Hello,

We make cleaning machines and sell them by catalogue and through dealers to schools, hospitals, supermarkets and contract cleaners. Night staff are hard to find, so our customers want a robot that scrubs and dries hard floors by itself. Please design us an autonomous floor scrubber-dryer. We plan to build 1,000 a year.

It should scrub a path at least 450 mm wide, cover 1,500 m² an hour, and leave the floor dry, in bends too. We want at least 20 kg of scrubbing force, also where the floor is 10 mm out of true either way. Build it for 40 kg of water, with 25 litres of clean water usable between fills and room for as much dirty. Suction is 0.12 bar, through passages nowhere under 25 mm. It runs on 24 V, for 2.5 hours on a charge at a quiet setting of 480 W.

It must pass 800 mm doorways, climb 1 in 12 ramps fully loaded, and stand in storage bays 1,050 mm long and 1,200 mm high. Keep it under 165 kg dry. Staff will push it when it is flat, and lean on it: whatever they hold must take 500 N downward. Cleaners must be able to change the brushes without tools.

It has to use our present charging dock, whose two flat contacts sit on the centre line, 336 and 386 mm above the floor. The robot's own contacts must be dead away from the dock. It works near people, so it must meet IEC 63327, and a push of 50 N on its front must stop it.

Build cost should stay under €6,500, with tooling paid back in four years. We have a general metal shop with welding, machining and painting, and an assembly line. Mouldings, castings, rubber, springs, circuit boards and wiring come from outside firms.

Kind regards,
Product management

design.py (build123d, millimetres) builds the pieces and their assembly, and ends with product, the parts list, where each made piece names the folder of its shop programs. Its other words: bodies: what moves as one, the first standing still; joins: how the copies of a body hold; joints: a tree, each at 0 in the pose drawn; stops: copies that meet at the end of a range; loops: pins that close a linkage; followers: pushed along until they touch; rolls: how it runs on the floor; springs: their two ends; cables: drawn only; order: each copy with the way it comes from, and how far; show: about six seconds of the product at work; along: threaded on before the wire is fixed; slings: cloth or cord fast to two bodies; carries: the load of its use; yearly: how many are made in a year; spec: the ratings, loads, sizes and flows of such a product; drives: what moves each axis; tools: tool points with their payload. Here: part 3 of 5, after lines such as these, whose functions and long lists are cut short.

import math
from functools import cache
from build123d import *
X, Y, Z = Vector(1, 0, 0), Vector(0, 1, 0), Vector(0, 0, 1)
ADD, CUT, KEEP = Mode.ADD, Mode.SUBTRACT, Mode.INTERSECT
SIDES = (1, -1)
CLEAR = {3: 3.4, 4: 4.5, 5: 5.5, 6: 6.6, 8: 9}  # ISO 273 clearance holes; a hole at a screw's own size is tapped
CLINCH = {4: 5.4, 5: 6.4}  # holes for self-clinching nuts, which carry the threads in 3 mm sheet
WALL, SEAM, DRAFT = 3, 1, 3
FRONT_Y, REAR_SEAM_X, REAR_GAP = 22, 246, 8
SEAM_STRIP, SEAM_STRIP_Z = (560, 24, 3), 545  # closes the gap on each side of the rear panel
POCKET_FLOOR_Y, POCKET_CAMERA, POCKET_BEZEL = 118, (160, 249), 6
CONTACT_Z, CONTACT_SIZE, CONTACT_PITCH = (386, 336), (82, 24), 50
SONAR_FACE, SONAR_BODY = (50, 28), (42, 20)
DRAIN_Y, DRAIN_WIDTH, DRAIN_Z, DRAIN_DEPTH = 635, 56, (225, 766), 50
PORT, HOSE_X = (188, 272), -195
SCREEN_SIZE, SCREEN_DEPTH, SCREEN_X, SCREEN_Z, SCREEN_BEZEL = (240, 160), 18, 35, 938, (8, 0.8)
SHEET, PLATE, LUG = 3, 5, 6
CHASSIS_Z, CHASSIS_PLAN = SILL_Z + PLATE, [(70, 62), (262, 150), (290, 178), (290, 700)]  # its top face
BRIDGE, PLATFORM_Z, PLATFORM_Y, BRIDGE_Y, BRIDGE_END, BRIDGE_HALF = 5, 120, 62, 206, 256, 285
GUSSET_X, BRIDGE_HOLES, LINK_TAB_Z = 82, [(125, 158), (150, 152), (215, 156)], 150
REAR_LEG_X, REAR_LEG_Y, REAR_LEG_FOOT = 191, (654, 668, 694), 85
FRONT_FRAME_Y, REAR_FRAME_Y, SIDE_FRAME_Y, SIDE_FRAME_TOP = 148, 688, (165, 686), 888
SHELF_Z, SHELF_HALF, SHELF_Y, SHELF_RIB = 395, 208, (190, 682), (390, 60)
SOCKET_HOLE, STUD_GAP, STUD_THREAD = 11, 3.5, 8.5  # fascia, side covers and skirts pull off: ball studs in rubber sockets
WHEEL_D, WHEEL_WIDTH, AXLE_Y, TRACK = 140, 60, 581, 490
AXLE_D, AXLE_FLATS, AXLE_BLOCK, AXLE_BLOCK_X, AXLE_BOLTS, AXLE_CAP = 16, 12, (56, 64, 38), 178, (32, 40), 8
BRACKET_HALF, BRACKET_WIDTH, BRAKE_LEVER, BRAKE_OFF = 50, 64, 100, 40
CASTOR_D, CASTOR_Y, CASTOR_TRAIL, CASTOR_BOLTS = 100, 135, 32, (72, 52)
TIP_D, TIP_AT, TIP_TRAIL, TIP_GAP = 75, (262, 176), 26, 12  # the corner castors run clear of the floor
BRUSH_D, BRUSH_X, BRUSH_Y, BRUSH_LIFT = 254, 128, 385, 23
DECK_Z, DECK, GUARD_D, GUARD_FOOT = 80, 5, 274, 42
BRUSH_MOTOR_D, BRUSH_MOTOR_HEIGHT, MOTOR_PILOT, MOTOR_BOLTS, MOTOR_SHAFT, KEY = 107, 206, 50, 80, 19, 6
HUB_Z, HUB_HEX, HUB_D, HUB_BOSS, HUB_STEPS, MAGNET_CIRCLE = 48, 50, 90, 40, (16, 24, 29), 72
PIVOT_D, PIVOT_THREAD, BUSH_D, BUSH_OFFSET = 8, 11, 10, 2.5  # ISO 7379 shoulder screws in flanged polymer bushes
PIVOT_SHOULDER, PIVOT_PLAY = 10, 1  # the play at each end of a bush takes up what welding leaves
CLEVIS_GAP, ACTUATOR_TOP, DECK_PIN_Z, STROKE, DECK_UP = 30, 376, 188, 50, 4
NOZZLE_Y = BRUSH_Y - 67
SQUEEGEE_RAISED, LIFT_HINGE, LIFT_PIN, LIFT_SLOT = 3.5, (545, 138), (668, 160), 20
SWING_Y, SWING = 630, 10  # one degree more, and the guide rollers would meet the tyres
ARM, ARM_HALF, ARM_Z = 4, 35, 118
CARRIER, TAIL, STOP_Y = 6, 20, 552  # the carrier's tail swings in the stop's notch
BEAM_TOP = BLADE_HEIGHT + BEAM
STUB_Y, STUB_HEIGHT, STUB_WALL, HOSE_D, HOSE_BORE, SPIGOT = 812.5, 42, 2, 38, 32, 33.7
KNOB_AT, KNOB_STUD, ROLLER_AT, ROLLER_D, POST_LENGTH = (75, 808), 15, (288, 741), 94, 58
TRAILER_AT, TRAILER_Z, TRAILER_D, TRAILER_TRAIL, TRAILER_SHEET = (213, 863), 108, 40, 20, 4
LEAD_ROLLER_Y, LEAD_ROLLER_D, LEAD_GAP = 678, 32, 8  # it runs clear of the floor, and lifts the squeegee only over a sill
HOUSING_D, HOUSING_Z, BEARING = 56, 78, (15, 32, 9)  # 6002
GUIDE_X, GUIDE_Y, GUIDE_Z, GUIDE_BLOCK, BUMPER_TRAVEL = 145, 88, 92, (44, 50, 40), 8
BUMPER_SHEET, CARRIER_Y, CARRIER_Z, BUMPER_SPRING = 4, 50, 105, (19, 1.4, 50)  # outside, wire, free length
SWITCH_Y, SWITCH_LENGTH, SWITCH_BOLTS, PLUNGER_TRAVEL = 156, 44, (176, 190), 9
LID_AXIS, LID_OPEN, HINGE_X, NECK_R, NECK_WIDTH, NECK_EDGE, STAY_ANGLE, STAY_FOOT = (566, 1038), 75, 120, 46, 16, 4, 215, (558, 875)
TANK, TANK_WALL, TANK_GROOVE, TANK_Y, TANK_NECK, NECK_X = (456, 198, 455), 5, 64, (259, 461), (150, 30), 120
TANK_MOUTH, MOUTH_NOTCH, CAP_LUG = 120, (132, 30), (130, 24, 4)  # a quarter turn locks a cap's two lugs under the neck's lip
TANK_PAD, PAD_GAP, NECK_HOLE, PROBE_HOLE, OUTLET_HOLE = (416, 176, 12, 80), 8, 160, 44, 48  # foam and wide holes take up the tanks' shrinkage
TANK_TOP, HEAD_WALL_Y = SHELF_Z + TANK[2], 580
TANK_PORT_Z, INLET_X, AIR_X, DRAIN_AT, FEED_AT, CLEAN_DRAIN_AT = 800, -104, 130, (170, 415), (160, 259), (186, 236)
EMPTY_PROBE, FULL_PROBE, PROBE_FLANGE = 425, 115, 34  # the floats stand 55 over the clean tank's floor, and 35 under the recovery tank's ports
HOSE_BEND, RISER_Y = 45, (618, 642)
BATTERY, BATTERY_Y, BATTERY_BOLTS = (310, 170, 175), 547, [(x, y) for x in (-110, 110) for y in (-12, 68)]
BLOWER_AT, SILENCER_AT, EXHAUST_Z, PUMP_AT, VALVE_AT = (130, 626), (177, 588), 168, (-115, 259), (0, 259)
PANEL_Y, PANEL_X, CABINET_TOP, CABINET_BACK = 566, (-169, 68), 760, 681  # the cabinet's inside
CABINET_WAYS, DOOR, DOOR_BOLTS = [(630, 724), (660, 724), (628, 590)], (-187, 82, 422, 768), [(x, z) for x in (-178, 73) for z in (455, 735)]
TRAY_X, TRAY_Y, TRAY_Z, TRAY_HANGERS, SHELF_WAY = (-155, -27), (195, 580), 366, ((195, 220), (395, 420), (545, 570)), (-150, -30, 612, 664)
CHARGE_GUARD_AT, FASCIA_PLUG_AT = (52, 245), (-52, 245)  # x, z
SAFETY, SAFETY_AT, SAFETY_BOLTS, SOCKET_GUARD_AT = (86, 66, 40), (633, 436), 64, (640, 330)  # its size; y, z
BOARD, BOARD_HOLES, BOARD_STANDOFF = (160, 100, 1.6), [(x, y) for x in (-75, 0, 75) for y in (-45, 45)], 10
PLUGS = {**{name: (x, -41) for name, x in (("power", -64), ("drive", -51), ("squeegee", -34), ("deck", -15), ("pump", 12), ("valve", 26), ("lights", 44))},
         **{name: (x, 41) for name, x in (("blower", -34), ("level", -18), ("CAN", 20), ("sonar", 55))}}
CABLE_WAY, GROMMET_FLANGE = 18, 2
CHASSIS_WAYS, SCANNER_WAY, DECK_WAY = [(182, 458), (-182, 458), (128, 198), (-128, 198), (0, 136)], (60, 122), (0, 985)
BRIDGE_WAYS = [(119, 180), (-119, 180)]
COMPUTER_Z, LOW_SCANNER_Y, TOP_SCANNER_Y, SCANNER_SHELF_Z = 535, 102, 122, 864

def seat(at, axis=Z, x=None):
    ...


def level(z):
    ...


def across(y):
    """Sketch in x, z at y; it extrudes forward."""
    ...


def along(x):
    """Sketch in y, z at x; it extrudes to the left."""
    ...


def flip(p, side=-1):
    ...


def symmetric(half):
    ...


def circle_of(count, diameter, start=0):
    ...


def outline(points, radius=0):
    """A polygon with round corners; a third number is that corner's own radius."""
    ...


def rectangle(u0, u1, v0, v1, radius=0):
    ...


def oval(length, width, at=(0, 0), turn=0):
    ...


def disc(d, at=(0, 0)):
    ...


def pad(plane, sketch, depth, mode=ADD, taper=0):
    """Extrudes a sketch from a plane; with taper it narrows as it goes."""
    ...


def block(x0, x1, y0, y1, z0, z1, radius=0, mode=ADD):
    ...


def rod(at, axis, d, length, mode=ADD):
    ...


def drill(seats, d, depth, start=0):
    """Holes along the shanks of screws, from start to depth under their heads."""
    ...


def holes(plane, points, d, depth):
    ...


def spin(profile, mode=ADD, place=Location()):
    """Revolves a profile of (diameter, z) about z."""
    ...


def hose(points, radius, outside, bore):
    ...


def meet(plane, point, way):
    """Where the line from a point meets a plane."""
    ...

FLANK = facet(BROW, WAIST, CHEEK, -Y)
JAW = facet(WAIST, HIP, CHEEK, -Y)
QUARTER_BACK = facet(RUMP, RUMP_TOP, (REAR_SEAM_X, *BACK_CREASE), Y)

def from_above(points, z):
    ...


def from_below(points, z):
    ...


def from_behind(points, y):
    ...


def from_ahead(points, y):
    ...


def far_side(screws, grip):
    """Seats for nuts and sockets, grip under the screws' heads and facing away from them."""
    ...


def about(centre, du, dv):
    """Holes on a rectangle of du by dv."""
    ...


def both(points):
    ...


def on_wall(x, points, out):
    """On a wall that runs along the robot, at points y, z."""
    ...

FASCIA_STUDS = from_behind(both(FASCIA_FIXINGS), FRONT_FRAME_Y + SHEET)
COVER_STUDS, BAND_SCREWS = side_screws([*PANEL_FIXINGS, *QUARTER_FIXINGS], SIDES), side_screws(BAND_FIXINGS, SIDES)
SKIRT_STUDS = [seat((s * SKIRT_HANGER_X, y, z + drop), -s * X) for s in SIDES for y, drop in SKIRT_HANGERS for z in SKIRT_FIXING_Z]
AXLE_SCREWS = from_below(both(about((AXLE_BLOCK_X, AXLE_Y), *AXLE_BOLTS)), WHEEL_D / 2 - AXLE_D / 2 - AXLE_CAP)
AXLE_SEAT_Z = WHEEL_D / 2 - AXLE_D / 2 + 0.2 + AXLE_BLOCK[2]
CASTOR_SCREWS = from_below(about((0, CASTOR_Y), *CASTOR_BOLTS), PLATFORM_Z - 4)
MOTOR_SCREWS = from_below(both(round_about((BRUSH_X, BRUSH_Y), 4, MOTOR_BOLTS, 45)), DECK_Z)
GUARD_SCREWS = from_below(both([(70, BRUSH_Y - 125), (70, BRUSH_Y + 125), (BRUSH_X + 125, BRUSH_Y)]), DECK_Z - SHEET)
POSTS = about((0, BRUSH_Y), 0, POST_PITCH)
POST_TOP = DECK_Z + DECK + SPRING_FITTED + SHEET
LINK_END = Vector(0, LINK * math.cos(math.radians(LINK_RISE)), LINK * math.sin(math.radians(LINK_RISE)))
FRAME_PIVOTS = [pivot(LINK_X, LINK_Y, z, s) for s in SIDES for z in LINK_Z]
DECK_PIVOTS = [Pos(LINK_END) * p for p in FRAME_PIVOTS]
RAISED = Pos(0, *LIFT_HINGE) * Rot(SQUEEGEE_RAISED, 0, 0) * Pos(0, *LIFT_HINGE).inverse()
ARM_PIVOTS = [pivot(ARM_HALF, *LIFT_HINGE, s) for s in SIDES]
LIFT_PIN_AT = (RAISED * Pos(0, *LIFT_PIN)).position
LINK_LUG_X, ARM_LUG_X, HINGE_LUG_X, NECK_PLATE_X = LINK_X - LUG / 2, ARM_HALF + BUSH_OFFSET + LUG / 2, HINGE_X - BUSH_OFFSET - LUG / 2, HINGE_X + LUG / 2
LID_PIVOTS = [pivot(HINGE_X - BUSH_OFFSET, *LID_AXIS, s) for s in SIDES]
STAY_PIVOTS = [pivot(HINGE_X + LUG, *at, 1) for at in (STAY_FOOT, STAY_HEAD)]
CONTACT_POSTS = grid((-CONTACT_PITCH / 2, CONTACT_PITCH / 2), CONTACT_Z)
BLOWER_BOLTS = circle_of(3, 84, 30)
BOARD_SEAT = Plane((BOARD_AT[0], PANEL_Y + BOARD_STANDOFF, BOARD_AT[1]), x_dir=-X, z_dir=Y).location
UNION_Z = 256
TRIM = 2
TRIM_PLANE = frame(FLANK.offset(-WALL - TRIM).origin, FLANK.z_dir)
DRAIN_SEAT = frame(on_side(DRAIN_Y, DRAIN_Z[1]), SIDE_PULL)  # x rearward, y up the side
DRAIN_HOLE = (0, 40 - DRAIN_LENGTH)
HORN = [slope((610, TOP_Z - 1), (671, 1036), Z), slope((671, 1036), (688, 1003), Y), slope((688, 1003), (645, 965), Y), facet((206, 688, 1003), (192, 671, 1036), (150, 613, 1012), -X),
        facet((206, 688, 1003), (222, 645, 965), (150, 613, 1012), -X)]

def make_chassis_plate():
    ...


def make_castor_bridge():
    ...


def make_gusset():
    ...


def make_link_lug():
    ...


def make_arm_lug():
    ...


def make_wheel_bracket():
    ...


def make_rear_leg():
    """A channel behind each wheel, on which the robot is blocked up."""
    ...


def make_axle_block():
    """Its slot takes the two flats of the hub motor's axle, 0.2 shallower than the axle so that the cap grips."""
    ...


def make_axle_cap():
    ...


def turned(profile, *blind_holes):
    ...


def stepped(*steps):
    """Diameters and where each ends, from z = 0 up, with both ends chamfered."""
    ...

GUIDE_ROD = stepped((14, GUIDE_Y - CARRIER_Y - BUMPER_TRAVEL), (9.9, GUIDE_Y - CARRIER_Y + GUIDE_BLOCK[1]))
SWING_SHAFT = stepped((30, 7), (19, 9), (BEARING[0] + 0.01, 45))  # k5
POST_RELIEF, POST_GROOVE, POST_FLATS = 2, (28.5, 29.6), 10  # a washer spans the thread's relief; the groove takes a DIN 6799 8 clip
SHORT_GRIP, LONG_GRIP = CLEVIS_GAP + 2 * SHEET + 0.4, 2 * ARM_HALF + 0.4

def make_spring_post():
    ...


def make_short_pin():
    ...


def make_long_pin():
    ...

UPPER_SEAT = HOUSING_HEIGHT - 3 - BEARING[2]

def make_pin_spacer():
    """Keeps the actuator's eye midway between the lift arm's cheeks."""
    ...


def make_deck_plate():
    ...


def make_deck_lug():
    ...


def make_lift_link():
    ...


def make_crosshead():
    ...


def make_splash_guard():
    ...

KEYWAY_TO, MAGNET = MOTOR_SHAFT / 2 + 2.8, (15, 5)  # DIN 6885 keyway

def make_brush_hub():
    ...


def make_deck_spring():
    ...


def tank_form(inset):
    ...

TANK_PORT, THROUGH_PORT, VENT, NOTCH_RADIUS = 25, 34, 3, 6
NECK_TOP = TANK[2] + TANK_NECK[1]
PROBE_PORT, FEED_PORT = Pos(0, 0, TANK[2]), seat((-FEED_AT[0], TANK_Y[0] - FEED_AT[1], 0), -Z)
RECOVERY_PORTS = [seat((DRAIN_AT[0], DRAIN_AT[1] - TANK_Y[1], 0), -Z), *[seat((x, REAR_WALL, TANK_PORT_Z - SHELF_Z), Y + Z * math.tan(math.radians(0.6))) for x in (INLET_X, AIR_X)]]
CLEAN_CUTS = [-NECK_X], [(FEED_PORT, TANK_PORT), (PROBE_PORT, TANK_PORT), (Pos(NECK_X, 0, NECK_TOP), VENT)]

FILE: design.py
RECOVERY_CUTS = [-NECK_X, NECK_X], [*zip(RECOVERY_PORTS, (TANK_PORT, THROUGH_PORT, THROUGH_PORT)), (PROBE_PORT, TANK_PORT)]


def tank(necks, ports):
    length, width = MOUTH_NOTCH
    with BuildPart() as vessel:
        add(tank_form(0))
        add(tank_form(TANK_WALL), mode=CUT)
        for x in necks:
            pad(level(NECK_TOP), disc(TANK_MOUTH, (x, 0)) + rectangle(x - width / 2, x + width / 2, -length / 2, length / 2, NOTCH_RADIUS), -TANK_WALL - 1, CUT)
        for port, d in ports:
            drill([port], d, TANK_WALL + 1, -1)
    return vessel.part


def make_clean_tank():
    return tank(*CLEAN_CUTS)


def make_recovery_tank():
    return tank(*RECOVERY_CUTS)


def make_tank_pad():
    """Soft foam between a tank and the deck, squeezed by a third; it seals round the necks and the probe."""
    length, width, thickness, corner = TANK_PAD
    with BuildPart() as foam:
        block(-length / 2, length / 2, -width / 2, width / 2, 0, thickness, corner)
        for d, x in PAD_HOLES:
            holes(level(0), [(x, 0)], d, thickness)
    return foam.part


PAD_HOLES = [(TANK_NECK[0] - 4, -NECK_X), (PROBE_FLANGE - 1, 0), (TANK_NECK[0] - 4, NECK_X)]
CAP_D, GASKET, GASKET_D, GASKET_GAP = 164, 6, (133, 148), 4  # closed-cell foam, which the lugs squeeze by a third
LUG_TOP, LUG_RAMP = -GASKET_GAP - TANK_WALL, GASKET - GASKET_GAP


def cap_form(inset):
    """The underside of the cap lies on z = 0: a brim, a dish that centres it in the neck, and a grip."""
    with BuildPart(mode=Mode.PRIVATE) as form:
        rod((0, 0, -60), Z, 300, 60 + WALL - inset)
        pad(level(WALL), disc(TANK_MOUTH - 8 + 2 * inset), -18 - inset, CUT, taper=DRAFT)
        pad(level(-20), oval(90 - 2 * inset, 24 - 2 * inset), 34 - inset, taper=DRAFT)
    return form.part


def make_tank_cap():
    span, width, height = CAP_LUG
    ramps = outline(symmetric([(width / 2, LUG_TOP - height), (width / 2, LUG_TOP - LUG_RAMP), (width / 5, LUG_TOP)]))
    with BuildPart() as cap:
        add(cap_form(0))
        add(cap_form(WALL), mode=CUT)
        rod((0, 0, -30), Z, CAP_D, 60, KEEP)
        for s in SIDES:
            add(pad(along(s * span / 2), ramps, -s * 12, Mode.PRIVATE) & cap_form(WALL / 2))
    return cap.part


def make_cap_gasket():
    with BuildPart() as gasket:
        pad(level(0), disc(GASKET_D[1]) - disc(GASKET_D[0]), GASKET)
    return gasket.part


# ---------------------------------------------------------------- dock contacts and control board
CONTACT_HEAD, CONTACT_CARRIER, CONTACT_EYE = 5, 6, 10
CONTACT_POST = (10, WALL + CONTACT_CARRIER)  # flush behind, so that the leads are clamped on metal


def dock_contact(eye):
    with BuildPart() as contact:
        pad(level(0), oval(*CONTACT_SIZE), -CONTACT_HEAD)
        for x in (-CONTACT_PITCH / 2, CONTACT_PITCH / 2):
            d, top = CONTACT_POST
            rod((x, 0, 0), Z, d, top)
            spin([(0, top), (4, top), (4, top - 8), (3.3, top - 8), (3.3, top - 10.5), (0, top - 11.5)], CUT, Pos(x, 0))
        if eye:
            rod((0, 0, -CONTACT_HEAD), Z, CONTACT_EYE, CONTACT_HEAD, CUT)
        else:
            spin([(0, 0), (8, 0), (0, -2.4)], CUT)  # room for the fascia's gate
    return contact.part


def make_upper_contact():
    return dock_contact(True)


def make_lower_contact():
    return dock_contact(False)


def make_contact_carrier():
    with BuildPart() as carrier:
        pad(across(FRONT_Y + WALL), rectangle(-40, 40, CONTACT_Z[1] - 15, CONTACT_Z[0] + 15, 6), -CONTACT_CARRIER)
        holes(across(FRONT_Y + WALL + CONTACT_CARRIER), [*CONTACT_POSTS, (0, CONTACT_Z[0])], 10.4, CONTACT_CARRIER)
    return carrier.part


def make_control_board():
    with BuildPart() as board:
        block(-BOARD[0] / 2, BOARD[0] / 2, -BOARD[1] / 2, BOARD[1] / 2, 0, BOARD[2])
        holes(level(0), BOARD_HOLES, 3.2, BOARD[2])
    return board.part


# ---------------------------------------------------------------- bought: fasteners, to their standards
@cache
def screw(kind, d, length):
    head, height = {"cap": ({3: 5.5, 4: 7, 5: 8.5, 6: 10, 8: 13}.get(d), d), "button": ({3: 5.7, 4: 7.6, 5: 9.5, 6: 10.5, 8: 14}.get(d), 0.55 * d), "pan": (8, 3.4), "hexagon": (13, 5.3)}[kind]
    tip = (0.8, 3.4) if kind == "pan" else (d - 1.2, 0.6)
    with BuildPart() as part:
        crown = {"cap": [(head, height - 0.5), (head - 1, height)], "hexagon": [(head, height)]}.get(kind, [(head, 0.3 * height), (0.55 * head, height)])
        spin([(0, -length), (tip[0], -length), (d, tip[1] - length), (d, 0), (head, 0), *crown, (0, height)])
        if kind == "hexagon":
            pad(level(0), outline(circle_of(6, 15)), height)
        else:
            pad(level(height), outline(circle_of(6, (0.9 if kind == "cap" else 0.6) * d)), -0.5 * height, CUT)
    return part.part


def countersunk_screw(d, length):
    with BuildPart() as part:
        spin([(0, -length), (d - 0.8, -length), (d, 0.4 - length), (d, -0.62 * d), (2.24 * d, 0), (0, 0)])
        pad(level(0), outline(circle_of(6, 0.72 * d)), -0.45 * d, CUT)
    return part.part


def clinch_nut(d):
    body = {4: 7.9, 5: 8.7}[d]
    with BuildPart() as part:
        spin([(d, -0.9), (CLINCH[d], -0.9), (CLINCH[d], 0), (body, 0), (body, 2), (d, 2)])
    return part.part


def make_ball_stud():
    """It screws into a cover's boss below z = 0; its ball snaps through the socket."""
    neck, ball = STUD_GAP + SHEET + 1, 6.4
    with BuildPart() as stud:
        spin([(0, -STUD_THREAD), (3, -STUD_THREAD), (4.2, 1 - STUD_THREAD), (4.2, 0), (5, 0), (5, neck), (ball, neck + 1.4, 2), (ball, neck + 3, 2), (3, neck + 5), (0, neck + 5)])
        pad(level(0), outline(circle_of(6, 9.2)), STUD_GAP - GROMMET_FLANGE)
    return stud.part


def ring(bore, outside, height):
    with BuildPart() as part:
        spin([(bore, 0), (outside, 0), (outside, height), (bore, height)])
    return part.part


def nut(d, flats, height, collar=0):
    with BuildPart() as part:
        pad(level(0), outline(circle_of(6, flats / math.cos(math.pi / 6))), height)
        if collar:
            rod((0, 0, height), Z, flats - 1, collar)
        rod((0, 0, 0), Z, d, height + collar, CUT)
    return part.part


def e_clip(groove, outside, thickness):
    with BuildPart() as part:
        add(ring(groove, outside, thickness))
        pad(level(0), outline([(0, -0.42 * groove), (outside, -0.6 * groove), (outside, 0.6 * groove), (0, 0.42 * groove)]), thickness, CUT)
    return part.part


def make_pull_clip():
    """With two of these, the squeegee's actuator comes out without tools, and the battery after it."""
    with BuildPart() as clip:
        add(e_clip(6, 12, 0.7))
        pad(level(0), disc(16, (-12, 0)) - disc(10, (-12, 0)), 0.7)
    return clip.part


def make_outer_ring():
    _, outside, width = BEARING
    with BuildPart() as part:
        spin([(27, 0), (outside, 0), (outside, width), (27, width), (27, width - 0.3), (20.5, width - 0.3), (20.5, 0.3), (27, 0.3)])
    return part.part


def make_pivot_screw():
    top = PIVOT_SHOULDER + 5.5
    with BuildPart() as part:
        spin([(0, -PIVOT_THREAD), (5, -PIVOT_THREAD), (6, 0.5 - PIVOT_THREAD), (6, 0), (PIVOT_D - 0.03, 0), (PIVOT_D - 0.03, PIVOT_SHOULDER), (13, PIVOT_SHOULDER), (13, top - 0.5), (12, top), (0, top)])
        pad(level(top), outline(circle_of(6, 4.6)), -3, CUT)
    return part.part


def make_pivot_bush():
    end = PIVOT_SHOULDER - PIVOT_PLAY
    with BuildPart() as part:
        spin([(PIVOT_D + 0.04, PIVOT_PLAY), (15, PIVOT_PLAY), (15, BUSH_OFFSET), (BUSH_D + 0.04, BUSH_OFFSET), (BUSH_D + 0.04, end), (PIVOT_D + 0.04, end)])
    return part.part


def star_knob(stud):
    with BuildPart() as knob:
        rod((0, 0, 0), Z, 18, 12)
        rod((0, 0, 12), Z, 42, 12)
        holes(level(12), circle_of(5, 50), 16, 12)
        rod((0, 0, 0), -Z if stud else Z, 8, KNOB_STUD if stud else 24, ADD if stud else CUT)
    return knob.part


# ---------------------------------------------------------------- bought: wheels and drives
def make_hub_stator():
    with BuildPart() as stator:
        spin([(0, -107), (AXLE_D, -107), (AXLE_D, -105.1), (12, -105.1), (12, -97), (AXLE_D, -97), (AXLE_D, -36), (20, -36), (20, -19.5), (103, -19.5), (103, 19.5), (20, 19.5), (20, 30), (0, 30)])
        for s in SIDES:
            block(s * AXLE_FLATS / 2, s * AXLE_D, -AXLE_D, AXLE_D, -97, -38, mode=CUT)
    return stator.part


def make_brake_lever():
    """Lifted, it holds the brake off through the hollow axle, so that the robot can be pushed without power."""
    with BuildPart() as lever:
        rod((0, 0, -105), Z, 24, 7.9)
        pad(level(-105), oval(BRAKE_LEVER, 14, (BRAKE_LEVER / 2, 0)), 4)
        rod((0, 0, -105), Z, 12.05, 8, CUT)
    return lever.part


def make_hub_rotor():
    with BuildPart() as rotor:
        spin([(20.1, -32), (70, -32), (100, -28), (122, -28), (122, 30), (100, 30), (88, 35), (70, 35), (62, 39), (0, 39), (0, 30.2), (20.1, 30.2), (20.1, 20), (104, 20), (104, -20), (20.1, -20)])
        for at in circle_of(6, 111):
            rod((*at, 30), Z, 7, 2.5)
    return rotor.part


def tyre(bore, outside, width, edge):
    with BuildPart() as part:
        spin([(bore, -width / 2), (outside, -width / 2, edge), (outside, width / 2, edge), (bore, width / 2)])
    return part.part


def make_castor_plate():
    with BuildPart() as plate:
        block(-48, 48, -38, 38, -4, 0, 8)
        spin([(0, -4), (56, -4), (56, -10), (20, -10), (20, -16), (0, -16)])
        holes(level(-4), about((0, 0), *CASTOR_BOLTS), CLEAR[8], 4)
    return plate.part


def make_castor_fork():
    drop = CASTOR_D / 2 - PLATFORM_Z
    with BuildPart() as fork:
        spin([(20.1, -10.1), (58, -10.1), (58, -18), (0, -18), (0, -16.1), (20.1, -16.1)])
        pad(along(-9), outline([(-24, -18), (26, -18), (CASTOR_TRAIL + 16, drop - 14, 12), (CASTOR_TRAIL - 14, drop - 14, 12)]), 18)
        rod((-46, CASTOR_TRAIL, drop), X, 12, 92)
        for s in SIDES:
            rod((s * 43.3, CASTOR_TRAIL, drop), s * X, 22, 3)
    return fork.part


def castor_stem(d, length, race):
    with BuildPart() as stem:
        spin([(0, length), (d, length), (d, 0), (race, 0), (race, -6), (10, -6), (10, -10), (0, -10)])
    return stem.part


def castor_fork(race, width, trail, drop, axle):
    half = width / 2 + 0.3
    with BuildPart() as fork:
        spin([(10.1, -6.1), (race, -6.1), (race, -12), (0, -12), (0, -10.1), (10.1, -10.1)])
        block(-half - 2.5, half + 2.5, -race / 3, race / 3, -12, -10.1)
        for s in SIDES:
            pad(along(s * half), outline([(-race / 3, -12), (race / 3, -12), (trail + axle + 2, -drop - axle + 1, 4), (trail - axle, -drop - axle + 1, 4)]), s * 2.5)
        rod((-half - 4, trail, -drop), X, axle, 2 * half + 8)
    return fork.part


def make_brush_motor():
    top = BRUSH_MOTOR_HEIGHT
    with BuildPart() as motor:
        spin([(25.1, -3), (MOTOR_PILOT, -3), (MOTOR_PILOT, 0), (BRUSH_MOTOR_D + 5, 0), (BRUSH_MOTOR_D + 5, 70), (BRUSH_MOTOR_D, 74), (BRUSH_MOTOR_D, top - 24), (BRUSH_MOTOR_D - 6, top - 22), (BRUSH_MOTOR_D - 6, top, 6), (0, top), (0, 40.2), (25.1, 40.2)])
        holes(level(0), circle_of(4, MOTOR_BOLTS, 45), 6, 12)
    return motor.part


SHAFT_END, KEY_LENGTH = HUB_Z + 0.5 - DECK_Z - DECK, 22


def make_brush_shaft():
    shoulder = HUB_Z + HUB_STEPS[2] - DECK_Z - DECK
    with BuildPart() as shaft:
        spin([(8, SHAFT_END), (MOTOR_SHAFT - 1, SHAFT_END), (MOTOR_SHAFT, SHAFT_END + 0.5), (MOTOR_SHAFT, shoulder), (25, shoulder), (25, 40), (0, 40), (0, SHAFT_END + 19), (8, SHAFT_END + 19)])
        add(Pos(0, 0, SHAFT_END + 3) * make_key(), mode=CUT)
    return shaft.part


def make_key():
    with BuildPart() as key:
        pad(along(MOTOR_SHAFT / 2 - 3.5), oval(KEY_LENGTH, KEY, (0, KEY_LENGTH / 2), 90), KEY)
    return key.part


def make_brush():
    back = HUB_Z - BRUSH_LIFT
    with BuildPart() as brush:
        spin([(150, 0), (BRUSH_D, 0), (BRUSH_D - 12, back), (BRUSH_D - 6, back), (BRUSH_D - 6, back + 16), (150, back + 16), (146, back + 8), (112, back + 8), (108, back + 16), (0, back + 16), (0, back), (156, back)])
        pad(level(back), outline(circle_of(6, (HUB_HEX + 0.6) / math.cos(math.pi / 6))), 16, CUT)
        add(Pos(0, 0, back + 14.5) * make_catch_ring(), mode=CUT)
        holes(level(back), circle_of(12, 130), 10, 8)  # water falls through to the floor
        with BuildSketch():  # between the rows of tufts
            with PolarLocations(BRUSH_D / 2 - 25, 24):
                Rectangle(60, 4)
        extrude(amount=back, mode=CUT)
    return brush.part


def make_actuator():
    with BuildPart() as case:
        pad(along(-14.5), outline([(-10, -17), (10, -17), (10, 10, 9), (-10, 10, 9)]), 29)
        block(-19, 58, -19, 19, -50, -17, 12)
        rod((0, 0, -50), -Z, 32, 100)
        rod((39, 0, -50), -Z, 36, 75)
        rod((0, 0, -44), -Z, 18.1, 110, CUT)
        rod((-15, 0, 0), X, PIVOT_D, 30, CUT)
    return case.part


def make_actuator_rod():
    with BuildPart() as ram:
        rod((0, 0, 0), Z, 18, 130)
        rod((-14.5, 0, 0), X, 20, 29)
        rod((-15, 0, 0), X, PIVOT_D, 30, CUT)
    return ram.part


def stay_length(angle):
    turn = math.radians(STAY_ANGLE - angle)
    return math.dist(STAY_FOOT, (LID_AXIS[0] + NECK_R * math.cos(turn), LID_AXIS[1] + NECK_R * math.sin(turn)))


def stay_part(profile):
    with BuildPart() as part:
        pad(along(-4.8), disc(18) + rectangle(-2, 2, 0, 18), 9.6)
        spin(profile)
        rod((-5, 0, 0), X, PIVOT_D + 0.05, PIVOT_SHOULDER, CUT)
    return part.part


STAY_MOUTH = 104
STAY_PISTON = round(stay_length(LID_OPEN)) + 2 - STAY_MOUTH
STAY_TUBE = [(0, 17), (14, 17), (14, STAY_MOUTH + 6), (7.1, STAY_MOUTH + 6), (7.1, STAY_MOUTH), (11, STAY_MOUTH), (11, 22), (0, 22)]
STAY_ROD = [(0, 17), (7, 17), (7, STAY_PISTON), (11, STAY_PISTON), (11, STAY_PISTON + 16), (0, STAY_PISTON + 16)]


def make_catch_ring():
    return ring(60, 88, 1.5)


def make_guide_roller():
    with BuildPart() as roller:
        spin([(12.05, 0), (24, 0), (24, 6), (62, 6), (66, 0), (ROLLER_D, 0, 3), (ROLLER_D, 28, 3), (66, 28), (62, 22), (24, 22), (24, 28), (12.05, 28)])
    return roller.part


# ---------------------------------------------------------------- bought: water and air
def make_blower():
    sx, sy = (a - b for a, b in zip(SILENCER_AT, BLOWER_AT))
    with BuildPart() as blower:
        spin([(0, 0), (100, 0), (100, 12), (86, 14), (86, 72), (110, 76), (110, 122), (60, 130), (SPIGOT, 130), (SPIGOT, 159), (HOSE_BORE - 1, 162), (0, 162)])
        spin([(0, -40), (HOSE_BORE - 1, -40), (SPIGOT, -37), (SPIGOT, 0), (50, 0), (50, 122, 8), (0, 122)], place=Pos(sx, sy))
        rod((0, 0, 98), (sx, sy, 0), 36, math.hypot(sx, sy))
        rod((0, 0, 85), Z, 28, 80, CUT)
        rod((0, 0, 98), (sx, sy, 0), 26, math.hypot(sx, sy), CUT)
        rod((sx, sy, -40), Z, 27, 154, CUT)
        holes(level(0), BLOWER_BOLTS, 5, 8)
    return blower.part


FITTING_BORE, FITTING_STUB, OUTLET_HEIGHT, G_HALF = 28, 25, 12, (21, 1.814)  # G1/2: diameter and pitch
COCK_Z, STRAINER_OUT_Z, COCK_LEVER = -23, -55, 45
TUBE_D, TUBE_SOCKET = 8, (14, 12)  # push-in fittings for tube 8 x 5: across, and long


def spin_weld_fitting(bore, stub):
    inside = [(bore, -stub), (SPIGOT - 1, -stub), (SPIGOT, 1 - stub), (SPIGOT, 0)] if stub else [(bore, 0)]
    with BuildPart() as fitting:
        spin([*inside, (46, 0), (46, 4), (SPIGOT, 4), (SPIGOT, 33), (HOSE_BORE - 1, 36), (bore, 36)])
    return fitting.part


def push_in(at, way):
    """A socket that stands on a face; the tube bottoms on that face."""
    d, length = TUBE_SOCKET
    rod(Vector(at) - way * 2, way, d, length + 2)
    rod(at, way, TUBE_D + 0.1, length, CUT)


def make_strainer():
    """It screws into the tank's outlet above z = 0: a cock that feeds, shuts or drains, and under it a bowl that unscrews."""
    d = G_HALF[0]
    with BuildPart() as strainer:
        spin([(0, 11), (d - 2, 11), (d, 10), (d, 0), (27, 0), (27, -40), (46, -40), (46, -68), (42, -68), (42, -112, 6), (0, -112)])
        block(-16, 16, -16, 16, -40, -6, 4)
        push_in((0, -16, COCK_Z), -Y)
        push_in((-23, 0, STRAINER_OUT_Z), -X)
        spin([(0, 15), (16, 15), (16, 24.9), (10, 24.9), (10, 31.1), (14, 31.1), (14, 33), (0, 33)], place=seat((0, 0, COCK_Z), X))
        spin([(0, 11), (13, 11), (13, -64), (36, -64), (36, -108), (0, -108)], CUT)
    return strainer.part


def make_cock_lever():
    with BuildPart() as lever:
        pad(along(25), disc(18) + oval(COCK_LEVER, 10, (0, -COCK_LEVER / 2), 90), 6)
        rod((25, 0, 0), X, 10.05, 6, CUT)
    return lever.part


def inside_tank(diameter, depth, reach, slot_turns):
    """A slotted cage whose socket is pushed over a fitting's stub inside the rear wall; z points out of the tank, y down."""
    mouth = TANK_WALL + 2
    with BuildPart() as cage:
        rod((0, 0, -mouth), -Z, SPIGOT + 4, reach - mouth)
        rod((0, -22, -reach), Y, diameter, depth)
        rod((0, -20, -reach), Y, diameter - 4, depth - 4, CUT)
        rod((0, 0, 0), -Z, SPIGOT - 0.08, FITTING_STUB, CUT)
        rod((0, 0, 0), -Z, FITTING_BORE + 2, reach, CUT)
        for k in range(slot_turns):
            add(Pos(0, 30, -reach) * Rot(0, 180 * k / slot_turns, 0) * Solid.make_box(2 * diameter, depth - 60, 3, Plane((-diameter, 0, -1.5))), mode=CUT)
    return cage.part


def level_probe(length):
    top, bottom = 45 - length, 15 - length  # of the float
    with BuildPart() as probe:
        spin([(0, 16), (20, 16), (20, 6), (PROBE_FLANGE, 6), (PROBE_FLANGE, GROMMET_FLANGE), (18, GROMMET_FLANGE), (18, -12), (10, -12), (10, top), (23, top), (23, bottom), (10, bottom), (10, -length), (0, -length)])
    return probe.part


def make_hose_union():
    with BuildPart() as union:
        pad(level(0), oval(84, 44, turn=90), SHEET)
        spin([(0, -26), (HOSE_BORE - 1, -26), (SPIGOT, -23), (SPIGOT, 0), (HOSE_D, 0), (HOSE_D, 28), (SPIGOT, 28), (SPIGOT, 53), (HOSE_BORE - 1, 56), (0, 56)])
        rod((0, 0, -26), Z, 27, 82, CUT)
        holes(level(0), about((0, 0), 0, 64), CLEAR[5], SHEET)
    return union.part


CLEAN_TANK_AT, RECOVERY_TANK_AT = Pos(0, TANK_Y[0], SHELF_Z) * Rot(0, 0, 180), Pos(0, TANK_Y[1], SHELF_Z)
DRAIN_PORT, INLET_PORT, AIR_PORT = (RECOVERY_TANK_AT * port for port in RECOVERY_PORTS)
DRAIN_AXIS, CLIP_AT, CLIP_LENGTH = 25, -113, 56  # depth of the hose in its recess; the clip, down from the recess's top
DRAIN_LINE = Plane(DRAIN_SEAT.offset(-DRAIN_AXIS).origin, x_dir=-Y, z_dir=DRAIN_SEAT.y_dir).location


def point(place, x=0, y=0, z=0):
    return (place * Pos(x, y, z)).position


def plain_hose(points):
    with BuildPart() as part:
        hose(points, HOSE_BEND, HOSE_D, HOSE_BORE)
    return part.part


def make_squeegee_hose():
    with BuildPart() as part:
        hose([point(RAISED, 0, STUB_Y, BEAM_TOP + 8), point(RAISED, 0, STUB_Y, 136), (4, 760, 296), (-74, 757, 296), (-74, 766, 134), (-152, 768, 134), (HOSE_X, 784, UNION_Z), (HOSE_X, REAR_FRAME_Y + 32, UNION_Z)],
             HOSE_D, HOSE_D, HOSE_BORE)  # it hangs at a radius of one diameter
        spin([(HOSE_D - 1, 8), (HOSE_D + 6, 8), (HOSE_D + 6, 62), (HOSE_D - 1, 62)], place=RAISED * Pos(0, STUB_Y, BEAM_TOP))  # cuff
    return part.part


def before_port(port):
    """The corner at which a hose turns toward a port of the recovery tank."""
    return meet(across(RISER_Y[1]), port.position, point(port, z=1) - port.position)


def make_riser_hose():
    turn = before_port(INLET_PORT)
    return plain_hose([(HOSE_X, REAR_FRAME_Y - 1, UNION_Z), (HOSE_X, RISER_Y[0], UNION_Z), (HOSE_X, turn.Y, turn.Z), turn, point(INLET_PORT, z=5)])


def make_air_hose():
    return plain_hose([(*BLOWER_AT, SHELF_Z + 131), (*BLOWER_AT, SHELF_Z + 200), before_port(AIR_PORT), point(AIR_PORT, z=5)])


def make_exhaust_hose():
    with BuildPart() as part:
        spin([(HOSE_BORE, EXHAUST_Z), (HOSE_D, EXHAUST_Z), (HOSE_D, SHELF_Z - 6), (HOSE_BORE, SHELF_Z - 6)], place=Pos(*SILENCER_AT))
    return part.part


def make_drain_hose():
    low, start = point(DRAIN_LINE, z=DRAIN_HOLE[1] - 6), DRAIN_HOLE[1] + 46
    ridges = [(d, start + 10 * k + dz) for k in range(27) for d, dz in ((HOSE_D, 0), (HOSE_D, 4), (HOSE_D - 4, 6), (HOSE_D - 4, 8))]
    with BuildPart() as part:
        hose([(*DRAIN_AT, SHELF_Z - 5), (*DRAIN_AT, 310), (250, 445, 303), (230, 622, 250), low, point(DRAIN_LINE, z=start)], HOSE_BEND, HOSE_D, HOSE_BORE)
        spin([(HOSE_BORE, start), *ridges, (40, -185), (40, -147), (34, -145), (34, -30), (28, -30), (28, -150)], place=DRAIN_LINE)
    return part.part


def make_drain_cap():
    with BuildPart() as cap:
        spin([(32.6, -58), (48, -58), (48, -52), (44, -52), (44, -14), (48, -14), (48, -4), (0, -4), (0, -30), (32.6, -30)])
        with BuildSketch(across(5)):  # tether
            add(oval(84, 52, (20, -31)))
            add([oval(78, 46, (20, -31)), rectangle(-30, 21, -60, 0)], mode=CUT)
        extrude(amount=10)
    return cap.part


def make_hose_clip():
    with BuildPart() as clip:
        with BuildSketch():
            add([disc(40), rectangle(-14, 14, DRAIN_AXIS - DRAIN_DEPTH, DRAIN_AXIS - DRAIN_DEPTH + 3), rectangle(-2, 2, DRAIN_AXIS - DRAIN_DEPTH, 0)])
            add([disc(34), outline([(-15.5, 0), (15.5, 0), (15.5, 10), (22, 22), (-22, 22), (-15.5, 10)])], mode=CUT)
        extrude(amount=CLIP_LENGTH / 2, both=True)
    return clip.part


def make_hose_clamp():
    with BuildPart() as clamp:
        rod((0, 0, -4.5), Z, HOSE_D + 1.4, 9)
        block(-7, 7, HOSE_D / 2 - 3, HOSE_D / 2 + 8, -4.5, 4.5)
        rod((-10, HOSE_D / 2 + 4, 0), X, 7, 23)
        rod((0, 0, -4.5), Z, HOSE_D - 0.4, 9, CUT)
    return clamp.part


def grommet(bore, hole, length):
    """A flange on z = 0, and a sleeve that is pushed into the hole below it."""
    with BuildPart() as part:
        spin([(bore, -length), (hole - 1, -length), (hole + 0.7, 1 - length), (hole + 0.7, 0), (hole + 4, 0), (hole + 4, GROMMET_FLANGE), (bore, GROMMET_FLANGE)])
    return part.part


def make_edge_guard():
    """Lines the shelf's cable way; its collar keeps water on the shelf from the battery's socket."""
    x0, x1, y0, y1 = SHELF_WAY
    with BuildPart() as guard:
        for grow, z0, z1, mode in ((0.35, -SHEET - 2, 0, ADD), (2, 0, 8, ADD), (-3, -SHEET - 2, 8, CUT)):
            block(x0 - grow, x1 + grow, y0 - grow, y1 + grow, z0, z1, 15 + grow, mode)
    return guard.part


def make_pump():
    with BuildPart() as pump:
        block(-45, 45, -40, 40, 0, SHEET, 6)
        block(-25, 25, -14, 14, SHEET, 20)
        rod((-60, 0, 42), X, 50, 76)
        block(15, 55, -15, 15, 10, 70, 6)
        push_in((35, 0, 70), Z)
        push_in((55, 0, 18), X)
        holes(level(0), about((0, 0), 70, 64), CLEAR[5], SHEET)
    return pump.part


def make_valve():
    with BuildPart() as valve:
        block(-20, 20, -32, 32, 0, SHEET, 6)
        block(-20, 20, -15, 15, SHEET, 52, 3)
        rod((0, 0, 52), Z, 28, 34)
        push_in((-20, 0, 18), -X)
        for s in SIDES:
            push_in((s * 10, 15, 42), Y)
        holes(level(0), about((0, 0), 0, 50), CLEAR[5], SHEET)
    return valve.part


def make_nozzle():
    """Its orifice drops 0.1 to 1 bar, far more than the fall in a tube, so that both brushes get the same."""
    tip = -DECK - 4
    with BuildPart() as nozzle:
        spin([(1.2, tip), (10, tip), (10, 0), (15, 0), (15, 24), (TUBE_D + 0.1, 24), (TUBE_D + 0.1, 12), (4, 12), (4, tip + 2), (1.2, tip + 2)])
    return nozzle.part


# ---------------------------------------------------------------- bought: electrics and sensors
def flanged_box(base, body, points, hole, fins=0):
    with BuildPart() as unit:
        block(-base[0] / 2, base[0] / 2, -base[1] / 2, base[1] / 2, 0, SHEET, 3)
        block(-body[0] / 2, body[0] / 2, -body[1] / 2, body[1] / 2, SHEET, body[2], 3)
        for k in range(fins):
            x = (k - (fins - 1) / 2) * body[0] / (fins + 1)
            block(x - 3, x + 3, -body[1], body[1], body[2] - 6, body[2], mode=CUT)
        holes(level(0), points, hole, SHEET)
    return unit.part


def make_battery():
    width, length, height = BATTERY
    with BuildPart() as pack:
        block(-width / 2, width / 2, -length / 2, length / 2, 0, height, 8)
        block(-130, -80, length / 2, length / 2 + 14, 110, 140, 2)  # power and data socket
        holes(level(0), BATTERY_BOLTS, 6, 14)  # brass inserts
    return pack.part


def make_safety_controller():
    length, width, height = SAFETY
    with BuildPart() as unit:
        block(-length / 2, length / 2, -width / 2, width / 2, 0, height, 3)
        holes(level(0), about((0, 0), SAFETY_BOLTS, 0), 4, 8)
    return unit.part


def make_depth_camera():
    with BuildPart() as camera:
        block(-45, 45, -12.5, 12.5, -25, -1, 3)
        pad(level(-1), oval(84, 22), 1)
        for x in (-28, -10, 28):
            rod((x, 0, -0.6), Z, 11, 1, CUT)
        for s in SIDES:
            rod((s * 45, 0, -19.7), -s * X, 4, 9, CUT)
    return camera.part


def make_pocket_camera():
    depth = FRONT_FRAME_Y - POCKET_FLOOR_Y - WALL - 0.5
    with BuildPart() as camera:
        block(-17, 17, -16, 16, 0, depth, 2)
        spin([(0, depth), (19, depth), (19, depth + 20), (15, depth + 20), (11, depth + 17), (0, depth + 18)])
        holes(level(0), about((0, 0), 24, 0), 4, 8)
    return camera.part


def scanner(base, head, points):
    with BuildPart() as unit:
        block(-25, 25, -25, 25, 0, base, 5)
        spin([(0, base), (43, base), (43, base + head, 3), (0, base + head)])
        holes(level(0), points, 4, 9)
    return unit.part


def make_dome_lidar():
    with BuildPart() as lidar:
        block(-27, 27, -27, 27, 0, 4, 5)
        spin([(0, 4), (41, 4), (41, 29, 20), (0, 29)])
        holes(level(0), about((0, 0), 42, 42), CLEAR[4], 4)
    return lidar.part


def make_sonar():
    with BuildPart() as sonar:
        pad(level(0), oval(*SONAR_FACE), 3, taper=15)
        pad(level(0), oval(*SONAR_BODY), -13)
        rod((0, 0, 2.5), Z, 14, 1, CUT)
    return sonar.part


def slab(width, length, height):
    with BuildPart() as part:
        Box(width, length, height, align=(Align.CENTER, Align.CENTER, Align.MAX))
    return part.part


def make_screen():
    width, height = SCREEN_SIZE
    with BuildPart() as screen:
        add(slab(width + 12, height + 12, SCREEN_DEPTH))
        block(1 - width / 2, width / 2 - 1, 3 - height / 2, height / 2 - 3, 0, WALL - 0.5)
    return screen.part


def make_power_button():
    with BuildPart() as button:
        spin([(0, -28), (22, -28), (22, 0), (27, 0), (25, 2.5), (17, 2.5), (17, 1.5), (0, 1.5)])
    return button.part


def make_stop_button():
    with BuildPart() as button:
        spin([(0, -32), (22, -32), (22, 0), (29, 0), (29, 5), (0, 5)])
        pad(level(18), outline(circle_of(6, 60), 4), -13, taper=25)
        pad(level(18), outline(circle_of(6, 60), 4), 10, taper=35)
    return button.part


def make_charge_socket():
    with BuildPart() as socket:
        pad(level(0), oval(76, 36, turn=90), SHEET)
        spin([(0, -16), (22, -16), (22, 0), (34, 0), (34, 37), (26, 37), (26, 22), (0, 22)])
        holes(level(0), about((0, 0), 0, 60), CLEAR[5], SHEET)
    return socket.part


def make_socket_cap():
    with BuildPart() as cap:
        spin([(0, 29), (25.6, 29), (26.6, 30), (26.6, 37), (36, 37), (36, 39.5), (0, 39.5)])
        pad(level(37), oval(14, 12, (16, 0)), 2.5)  # grip
    return cap.part


PLUNGER_TIP = CARRIER_Y + GUIDE_ROD[-1][1] + 1.6 + 6 - SWITCH_Y  # it rests on the screw at the guide rod's end

def make_bumper_switch():
    """Its face lies on y = 0, and its top on z = 0."""
    height = GUIDE_BLOCK[2]
    with BuildPart() as switch:
        block(-10, 10, 0, SWITCH_LENGTH, -height, 0, 2)
        spin([(0, 0), (7.1, 0), (7.1, 2), (9.1, 2), (9.1, 5 + PLUNGER_TRAVEL), (0, 5 + PLUNGER_TRAVEL)], CUT, seat((0, 0, GUIDE_Z - PLATFORM_Z), Y))
        holes(level(-height), [(0, y - SWITCH_Y) for y in SWITCH_BOLTS], CLEAR[5], height)
    return switch.part


def make_switch_plunger():
    return turned([(0, PLUNGER_TIP), (7, PLUNGER_TIP), (7, 2), (9, 2), (9, 5), (0, 5)])


def behind_light(facet_plane, a, b, side):
    a, b = (meet(facet_plane.offset(-WALL), (x, 0, z), Y) for x, z in (a, b))
    return seat(flip((a + b) / 2, side), flip(facet_plane.z_dir, side), flip(b - a, side))


# ---------------------------------------------------------------- places
WHEEL_AT = [seat((s * TRACK / 2, AXLE_Y, WHEEL_D / 2), s * X) for s in SIDES]
CASTOR_AT = Pos(0, CASTOR_Y, PLATFORM_Z)
TIP_CASTORS = [Pos(*at, PLATFORM_Z) * Rot(0, 0, -90) for at in both([TIP_AT])]
TIP_DROP = PLATFORM_Z - TIP_GAP - TIP_D / 2
TIP_WHEELS = [at * seat((0, TIP_TRAIL, -TIP_DROP), X) for at in TIP_CASTORS]
BRUSHES = [Pos(x, y, DECK_Z + DECK) for x, y in both([(BRUSH_X, BRUSH_Y)])]
HUBS = [at * Pos(0, 0, HUB_Z - DECK_Z - DECK) for at in BRUSHES]
LINKS = [seat(point(p, z=BUSH_OFFSET + LUG / 2), X, LINK_END) for p in FRAME_PIVOTS]
ACTUATORS = [Pos(0, y, ACTUATOR_TOP) for y in (BRUSH_Y, LIFT_PIN_AT.Y)]
RAMS = [Pos(0, BRUSH_Y, DECK_PIN_Z), Pos(LIFT_PIN_AT)]
LEAD_AXLE = RAISED * Pos(0, LEAD_ROLLER_Y, LEAD_GAP + LEAD_ROLLER_D / 2)
SHORT_PINS = [at * seat((CLEVIS_GAP / 2 + SHEET, 0, 0), X) for at in (*ACTUATORS, RAMS[0], LEAD_AXLE)]
LONG_PIN = RAMS[1] * seat((ARM_HALF, 0, 0), X)
SWING_AT = RAISED * Pos(0, SWING_Y, BEAM_TOP + CARRIER)
BEARINGS = [RAISED * Pos(0, SWING_Y, z) for z in (HOUSING_Z, HOUSING_Z + UPPER_SEAT)]
ROLLER_POSTS = [RAISED * Pos(*at, BEAM_TOP + POST_RELIEF) for at in both([ROLLER_AT])]
TRAILER_DROP = 34
TRAILERS = [RAISED * Pos(*at, TRAILER_D / 2 + TRAILER_DROP) for at in both([TRAILER_AT])]
TRAILER_WHEELS = [at * seat((0, TRAILER_TRAIL, -TRAILER_DROP), X) for at in TRAILERS]
GUIDE_RODS = [seat((s * GUIDE_X, CARRIER_Y, GUIDE_Z), Y) for s in SIDES]
POST_ENDS = [*from_above(POSTS, POST_TOP), *[at * Pos(0, 0, GUIDE_ROD[-1][1]) for at in GUIDE_RODS], SWING_AT * Pos(0, 0, SWING_SHAFT[-1][1])]
STAY_ENDS = [point(p, z=PIVOT_SHOULDER / 2) for p in STAY_PIVOTS]
STAY_WAY = (STAY_ENDS[1] - STAY_ENDS[0]).normalized()
NECKS = [at * Pos(x, 0, NECK_TOP) for at, (necks, _) in ((CLEAN_TANK_AT, CLEAN_CUTS), (RECOVERY_TANK_AT, RECOVERY_CUTS)) for x in necks]
STRAINER_AT = Pos(*FEED_AT, SHELF_Z - OUTLET_HEIGHT)
CLIPS = [*[at * Pos(0, 0, -SHORT_GRIP - 0.75) for at in SHORT_PINS], LONG_PIN * Pos(0, 0, -LONG_GRIP - 0.75)]
PORT_AT = seat((PORT[0], REAR_FRAME_Y + SHEET, PORT[1]), Y)
SEAM_STRIP_AT = [meet(QUARTER_BACK.offset(-WALL), (REAR_SEAM_X, 0, SEAM_STRIP_Z + dz), Y) for dz in (0, 100)]
LIFT_DOWN = LIFT_PIN_AT.Z - LIFT_PIN[1]  # the squeegee's ram, when the trailer wheels touch the floor
PROBES = [at * PROBE_PORT for at in (CLEAN_TANK_AT, RECOVERY_TANK_AT)]
HOSE_CLAMPS = [*[port * Pos(0, 0, 20) for port in (DRAIN_PORT, INLET_PORT, AIR_PORT)], Pos(*BLOWER_AT, SHELF_Z + 146), seat((HOSE_X, REAR_FRAME_Y - 12, UNION_Z), -Y), seat((*SILENCER_AT, SHELF_Z - 28), -Z)]
GROMMETS = [*from_above(CHASSIS_WAYS, CHASSIS_Z), Pos(*SCANNER_WAY, SCANNER_SHELF_Z + 2), *from_ahead([DECK_WAY], HEAD_WALL_Y), *from_above(BRIDGE_WAYS, PLATFORM_Z + BRIDGE),
            *on_wall(PANEL_X[1] + SHEET, CABINET_WAYS, X), Pos(*CLEAN_DRAIN_AT, CHASSIS_Z)]
PIVOT_NUTS = [*far_side([*FRAME_PIVOTS, *DECK_PIVOTS, *LID_PIVOTS, *STAY_PIVOTS], LUG), *far_side(ARM_PIVOTS, ARM)]
STUDS = [at * Pos(0, 0, -SHEET - STUD_GAP) for at in (*FASCIA_STUDS, *COVER_STUDS, *SKIRT_STUDS)]
SOCKETS = far_side([*FASCIA_STUDS, *COVER_STUDS, *SKIRT_STUDS], SHEET)
CONTACT_WASHERS = from_behind(CONTACT_POSTS, FRONT_Y + WALL + CONTACT_CARRIER)
LAMP_SEAT = meet(HORN[1].offset(-WALL), (221, 0, 1019), Y)
LONG_STRIPS = [behind_light(FLANK, (144, 776), (78, 466), s) for s in SIDES]
SHORT_STRIPS = [behind_light(JAW, (84, 390), (117, 341), s) for s in SIDES]
TRIM_AT = TRIM_PLANE.offset(TRIM / 2)
FLIPPED = Rot(180, 0, 0)


def names(piece, *numbers):
    """Copies 1 to n of a piece, or first to last."""
    return [f"{piece}-{k}" for k in range(numbers[0] if len(numbers) > 1 else 1, numbers[-1] + 1)]


def put(copies, way=None, travel=60, **more):
    step = {"put": copies if isinstance(copies, list) else [copies], **more}
    return {**step, "from": list(Vector(way).normalized()), "travel": travel} if way is not None else step


def drive_in(piece, seats, first=1, travel=20):
    """Screws, washers and pins go in along their own axes: one step for each direction."""
    steps = {}
    for k, s in enumerate(seats, first):
        steps.setdefault(tuple(round(c, 6) + 0.0 for c in point(s, z=1) - s.position), []).append(f"{piece}-{k}")
    return [put(copies, way, travel) for way, copies in steps.items()]


def group(name, *steps):
    return {"group": name, "steps": list(steps)}


def made(folder, material, finish):
    return {"folder": folder, "material": material, "finish": finish}


def bought(name, finish, grams, material="steel", threads=None, **more):
    return {"bought": name, "finish": finish, "material": material, "grams": grams, **({"threads": threads} if threads else {}), **more}


def thread(d, start, end, male=False, pitch=None):
    return {"male": male, "d": d, "pitch": pitch or {4: 0.7, 5: 0.8, 6: 1, 8: 1.25, 10: 1.5}[d], "from": list(start), "to": list(end)}


def tapped_in_face(d, points, depth):
    return [thread(d, (*at, 0), (*at, depth)) for at in points]


def hinge(name, on, moves, at, axis, **more):
    return {"name": name, "type": "hinge", "on": on, "moves": moves, "at": list(Vector(at)), "axis": list(Vector(axis)), **more}


def slide(name, on, moves, at, axis, **more):
    return {**hinge(name, on, moves, at, axis, **more), "type": "slide"}


def cable(d, finish, *corners):
    """A corner is a point on the frame, or a body's name and a point; each is rounded to a radius of 3.3 diameters."""
    stops = [(c[0], Vector(c[1])) if isinstance(tuple(c)[0], str) else ("frame", Vector(c)) for c in corners]
    ways = [(b - a).normalized() for (_, a), (_, b) in zip(stops, stops[1:])]
    through = [(*stops[0], ways[0])]
    for (body, at), before, after in zip(stops[1:], ways, ways[1:]):
        reach = 3.3 * d * math.tan(math.radians(before.get_angle(after)) / 2)
        through += [(body, at - before * reach, before), (body, at + after * reach, after)] if reach > 1 else [(body, at, after)]
    return {"d": d, "finish": finish, "through": [[body, list(at), list(way)] for body, at, way in (*through, (*stops[-1], ways[-1]))]}


DUCT_Z = 383  # cables run rearward in the tray, and rise through the shelf into the cabinet


def plug(name, y=622):
    """The last corner of a cable, and its plug on the control board."""
    at = point(BOARD_SEAT, *PLUGS[name], BOARD[2])
    return [Vector(at.X, y, at.Z), at]


def duct(name, start):
    corner, at = plug(name, 622 if PLUGS[name][1] < 0 else 654)
    return [(at.X, start, DUCT_Z), (at.X, corner.Y, DUCT_Z), corner, at]


def to_computer(x, y=656):
    """Down through the shelf, forward along the tray, and up to the computer's sockets."""
    return [(x, y, DUCT_Z), (x, 120, DUCT_Z), (x, 120, COMPUTER_Z - 65)]


def to_safety(start, y):
    """Along the tray, and up to the safety controller's face."""
    return [(-42, start, DUCT_Z), (-42, y, DUCT_Z), (-42, y, 425), (PANEL_X[1] - SAFETY[2], y, 425)]


def into_cabinet(way, dy, dz, start=830):
    """Beside the cabinet, and in through a grommet in its cheek."""
    y, z = CABINET_WAYS[way]
    return [(92, y + dy, start), (92, y + dy, z + dz), (45, y + dy, z + dz)]


def service_loop(x):
    """The fascia comes 150 forward before its leads are taut, and is then unplugged."""
    return [(x, 56, 290), (x, 56, 200), (x, 98, 200), (x, 98, FASCIA_PLUG_AT[1]), (x, FRONT_FRAME_Y - 24, FASCIA_PLUG_AT[1])]


def from_fascia_plug(x):
    return [(x, 137, FASCIA_PLUG_AT[1] + 20), (x, 137, 335)]


if __name__ == "__main__":
    m5, m4, m6, m8 = screw("cap", 5, 8), screw("button", 4, 8), screw("cap", 6, 12), screw("cap", 8, 16)
    m5_long, m5_button, tapping, m4_nut, m5_nut = screw("cap", 5, 45), screw("button", 5, 8), screw("pan", 4.2, 13), clinch_nut(4), clinch_nut(5)
    lock_nut, small_clip, bush, pivot_screw = nut(8, 13, 6.8, 2.4), Rot(0, 0, 180) * e_clip(6, 12, 0.7), make_pivot_bush(), make_pivot_screw()
    guard_box, fuse_box = flanged_box((84, 44), (58, 40, 24), about((0, 0), 72, 0), CLEAR[4], 5), flanged_box((44, 84), (40, 58, 30), about((0, 0), 0, 72), CLEAR[4])

    def each(places, piece):
        return [place * piece for place in places]

    def beyond(places, z):
        return [place * Pos(0, 0, z) for place in places]

    assembly = Compound(children=[
        Location() * make_chassis_plate(),  # Chassis plate-1
        Location() * make_castor_bridge(),  # Castor bridge-1
        *each([Pos(s * GUSSET_X, 0) for s in SIDES], make_gusset()),  # Gusset
        *each([Pos(s * LINK_LUG_X, 0) for s in SIDES], make_link_lug()),  # Link lug
        *each([Pos(s * ARM_LUG_X, 0) for s in SIDES], make_arm_lug()),  # Arm lug
        *each([Pos(s * AXLE_BLOCK_X, AXLE_Y) for s in SIDES], make_wheel_bracket()),  # Wheel bracket
        *each([Pos(s * REAR_LEG_X, 0) for s in SIDES], make_rear_leg()),  # Rear leg
        *each([Pos(s * AXLE_BLOCK_X, AXLE_Y, AXLE_SEAT_Z - AXLE_BLOCK[2]) * FLIPPED for s in SIDES], make_axle_block()),  # Axle block
        *each([Pos(s * AXLE_BLOCK_X, AXLE_Y, AXLE_SCREWS[0].position.Z) for s in SIDES], make_axle_cap()),  # Axle cap
        *each(AXLE_SCREWS, screw("cap", 8, 65)),  # Axle screw
        *each([Pos(s.position.X, s.position.Y, AXLE_SEAT_Z + PLATE) for s in AXLE_SCREWS], lock_nut),  # Axle nut
        *each(WHEEL_AT, make_hub_stator()),  # Hub motor stator
        *each(WHEEL_AT, make_brake_lever()),  # Brake lever
        *each(WHEEL_AT, make_hub_rotor()),  # Hub motor rotor
        *each(WHEEL_AT, tyre(122, WHEEL_D, WHEEL_WIDTH, 7)),  # Tyre
        CASTOR_AT * make_castor_plate(),  # Castor plate-1
        CASTOR_AT * make_castor_fork(),  # Castor fork-1
        *each([seat((s * 26.2, CASTOR_Y + CASTOR_TRAIL, CASTOR_D / 2), X) for s in SIDES], tyre(12.1, CASTOR_D, 34, 6)),  # Castor wheel
        *each(CASTOR_SCREWS, screw("hexagon", 8, 20)),  # Castor bolt
        *each([Pos(s.position.X, s.position.Y, PLATFORM_Z + BRIDGE) for s in CASTOR_SCREWS], lock_nut),  # Castor nut
        *each(TIP_CASTORS, castor_stem(10, 17, 40)),  # Corner castor stem
        *each(TIP_CASTORS, castor_fork(42, 36, TIP_TRAIL, TIP_DROP, 8)),  # Corner castor fork
        *each(TIP_WHEELS, tyre(8.1, TIP_D, 36, 6)),  # Corner castor wheel
        *each(beyond(TIP_CASTORS, BRIDGE), nut(10, 16, 8.4, 3)),  # Corner castor nut
        # brush deck
        Location() * make_deck_plate(),  # Deck plate-1
        *each([Pos(s * LINK_LUG_X, 0) for s in SIDES], make_deck_lug()),  # Deck lug
        *each(LINKS, make_lift_link()),  # Lift link
        *each([*FRAME_PIVOTS, *DECK_PIVOTS], bush),  # Link bush
        *each([*FRAME_PIVOTS, *DECK_PIVOTS], pivot_screw),  # Link screw
        *each(PIVOT_NUTS, nut(6, 10, 3)),  # Pivot nut
        Location() * make_splash_guard(),  # Splash guard-1
        *each(GUARD_SCREWS, m5_button),  # Guard screw
        *each(BRUSHES, make_brush_motor()),  # Brush motor
        *each(BRUSHES, make_brush_shaft()),  # Brush motor shaft
        *each(MOTOR_SCREWS, screw("button", 6, 12)),  # Motor screw
        *each(beyond(BRUSHES, SHAFT_END + 3), make_key()),  # Key
        *each(HUBS, make_brush_hub()),  # Brush hub
        *each([at * Pos(*p, HUB_STEPS[0]) for at in HUBS for p in circle_of(3, MAGNET_CIRCLE, 30)], turned(stepped(MAGNET))),  # Brush magnet
        *each([at * FLIPPED for at in HUBS], ring(8.4, 24, 2)),  # Hub washer
        *each([at * FLIPPED * Pos(0, 0, 2) for at in HUBS], screw("button", 8, 16)),  # Hub screw
        *each(beyond(HUBS, BRUSH_LIFT - HUB_Z), make_brush()),  # Brush
        *each(beyond(HUBS, HUB_STEPS[0] - 1.5), make_catch_ring()),  # Brush catch ring
        *each(from_above(both([(BRUSH_X, NOZZLE_Y)]), DECK_Z + DECK), make_nozzle()),  # Water nozzle
        *each(from_above(POSTS, DECK_Z + DECK), make_spring_post()),  # Spring post
        *each(from_below(POSTS, DECK_Z), m6),  # Post screw
        *each(from_above(POSTS, DECK_Z + DECK), make_deck_spring()),  # Deck spring
        Pos(0, BRUSH_Y, POST_TOP - SHEET) * make_crosshead(),  # Crosshead-1
        *each(POST_ENDS, ring(6.4, 18, 1.6)),  # End washer
        *each(beyond(POST_ENDS, 1.6), m6),  # End screw
        *each(ACTUATORS, make_actuator()),  # Lift actuator
        *each(RAMS, make_actuator_rod()),  # Lift actuator rod
        *each(SHORT_PINS, make_short_pin()),  # Short pin
        LONG_PIN * make_long_pin(),  # Long pin-1
        *each([RAMS[1] * seat((s * (CLEVIS_GAP / 2 - 0.2), 0, 0), s * X) for s in SIDES], make_pin_spacer()),  # Pin spacer
        *each([CLIPS[0], *CLIPS[2:4]], small_clip),  # Pin clip
        *each([at * Rot(0, 0, 180) for at in (CLIPS[1], CLIPS[4])], make_pull_clip()),  # Pull clip
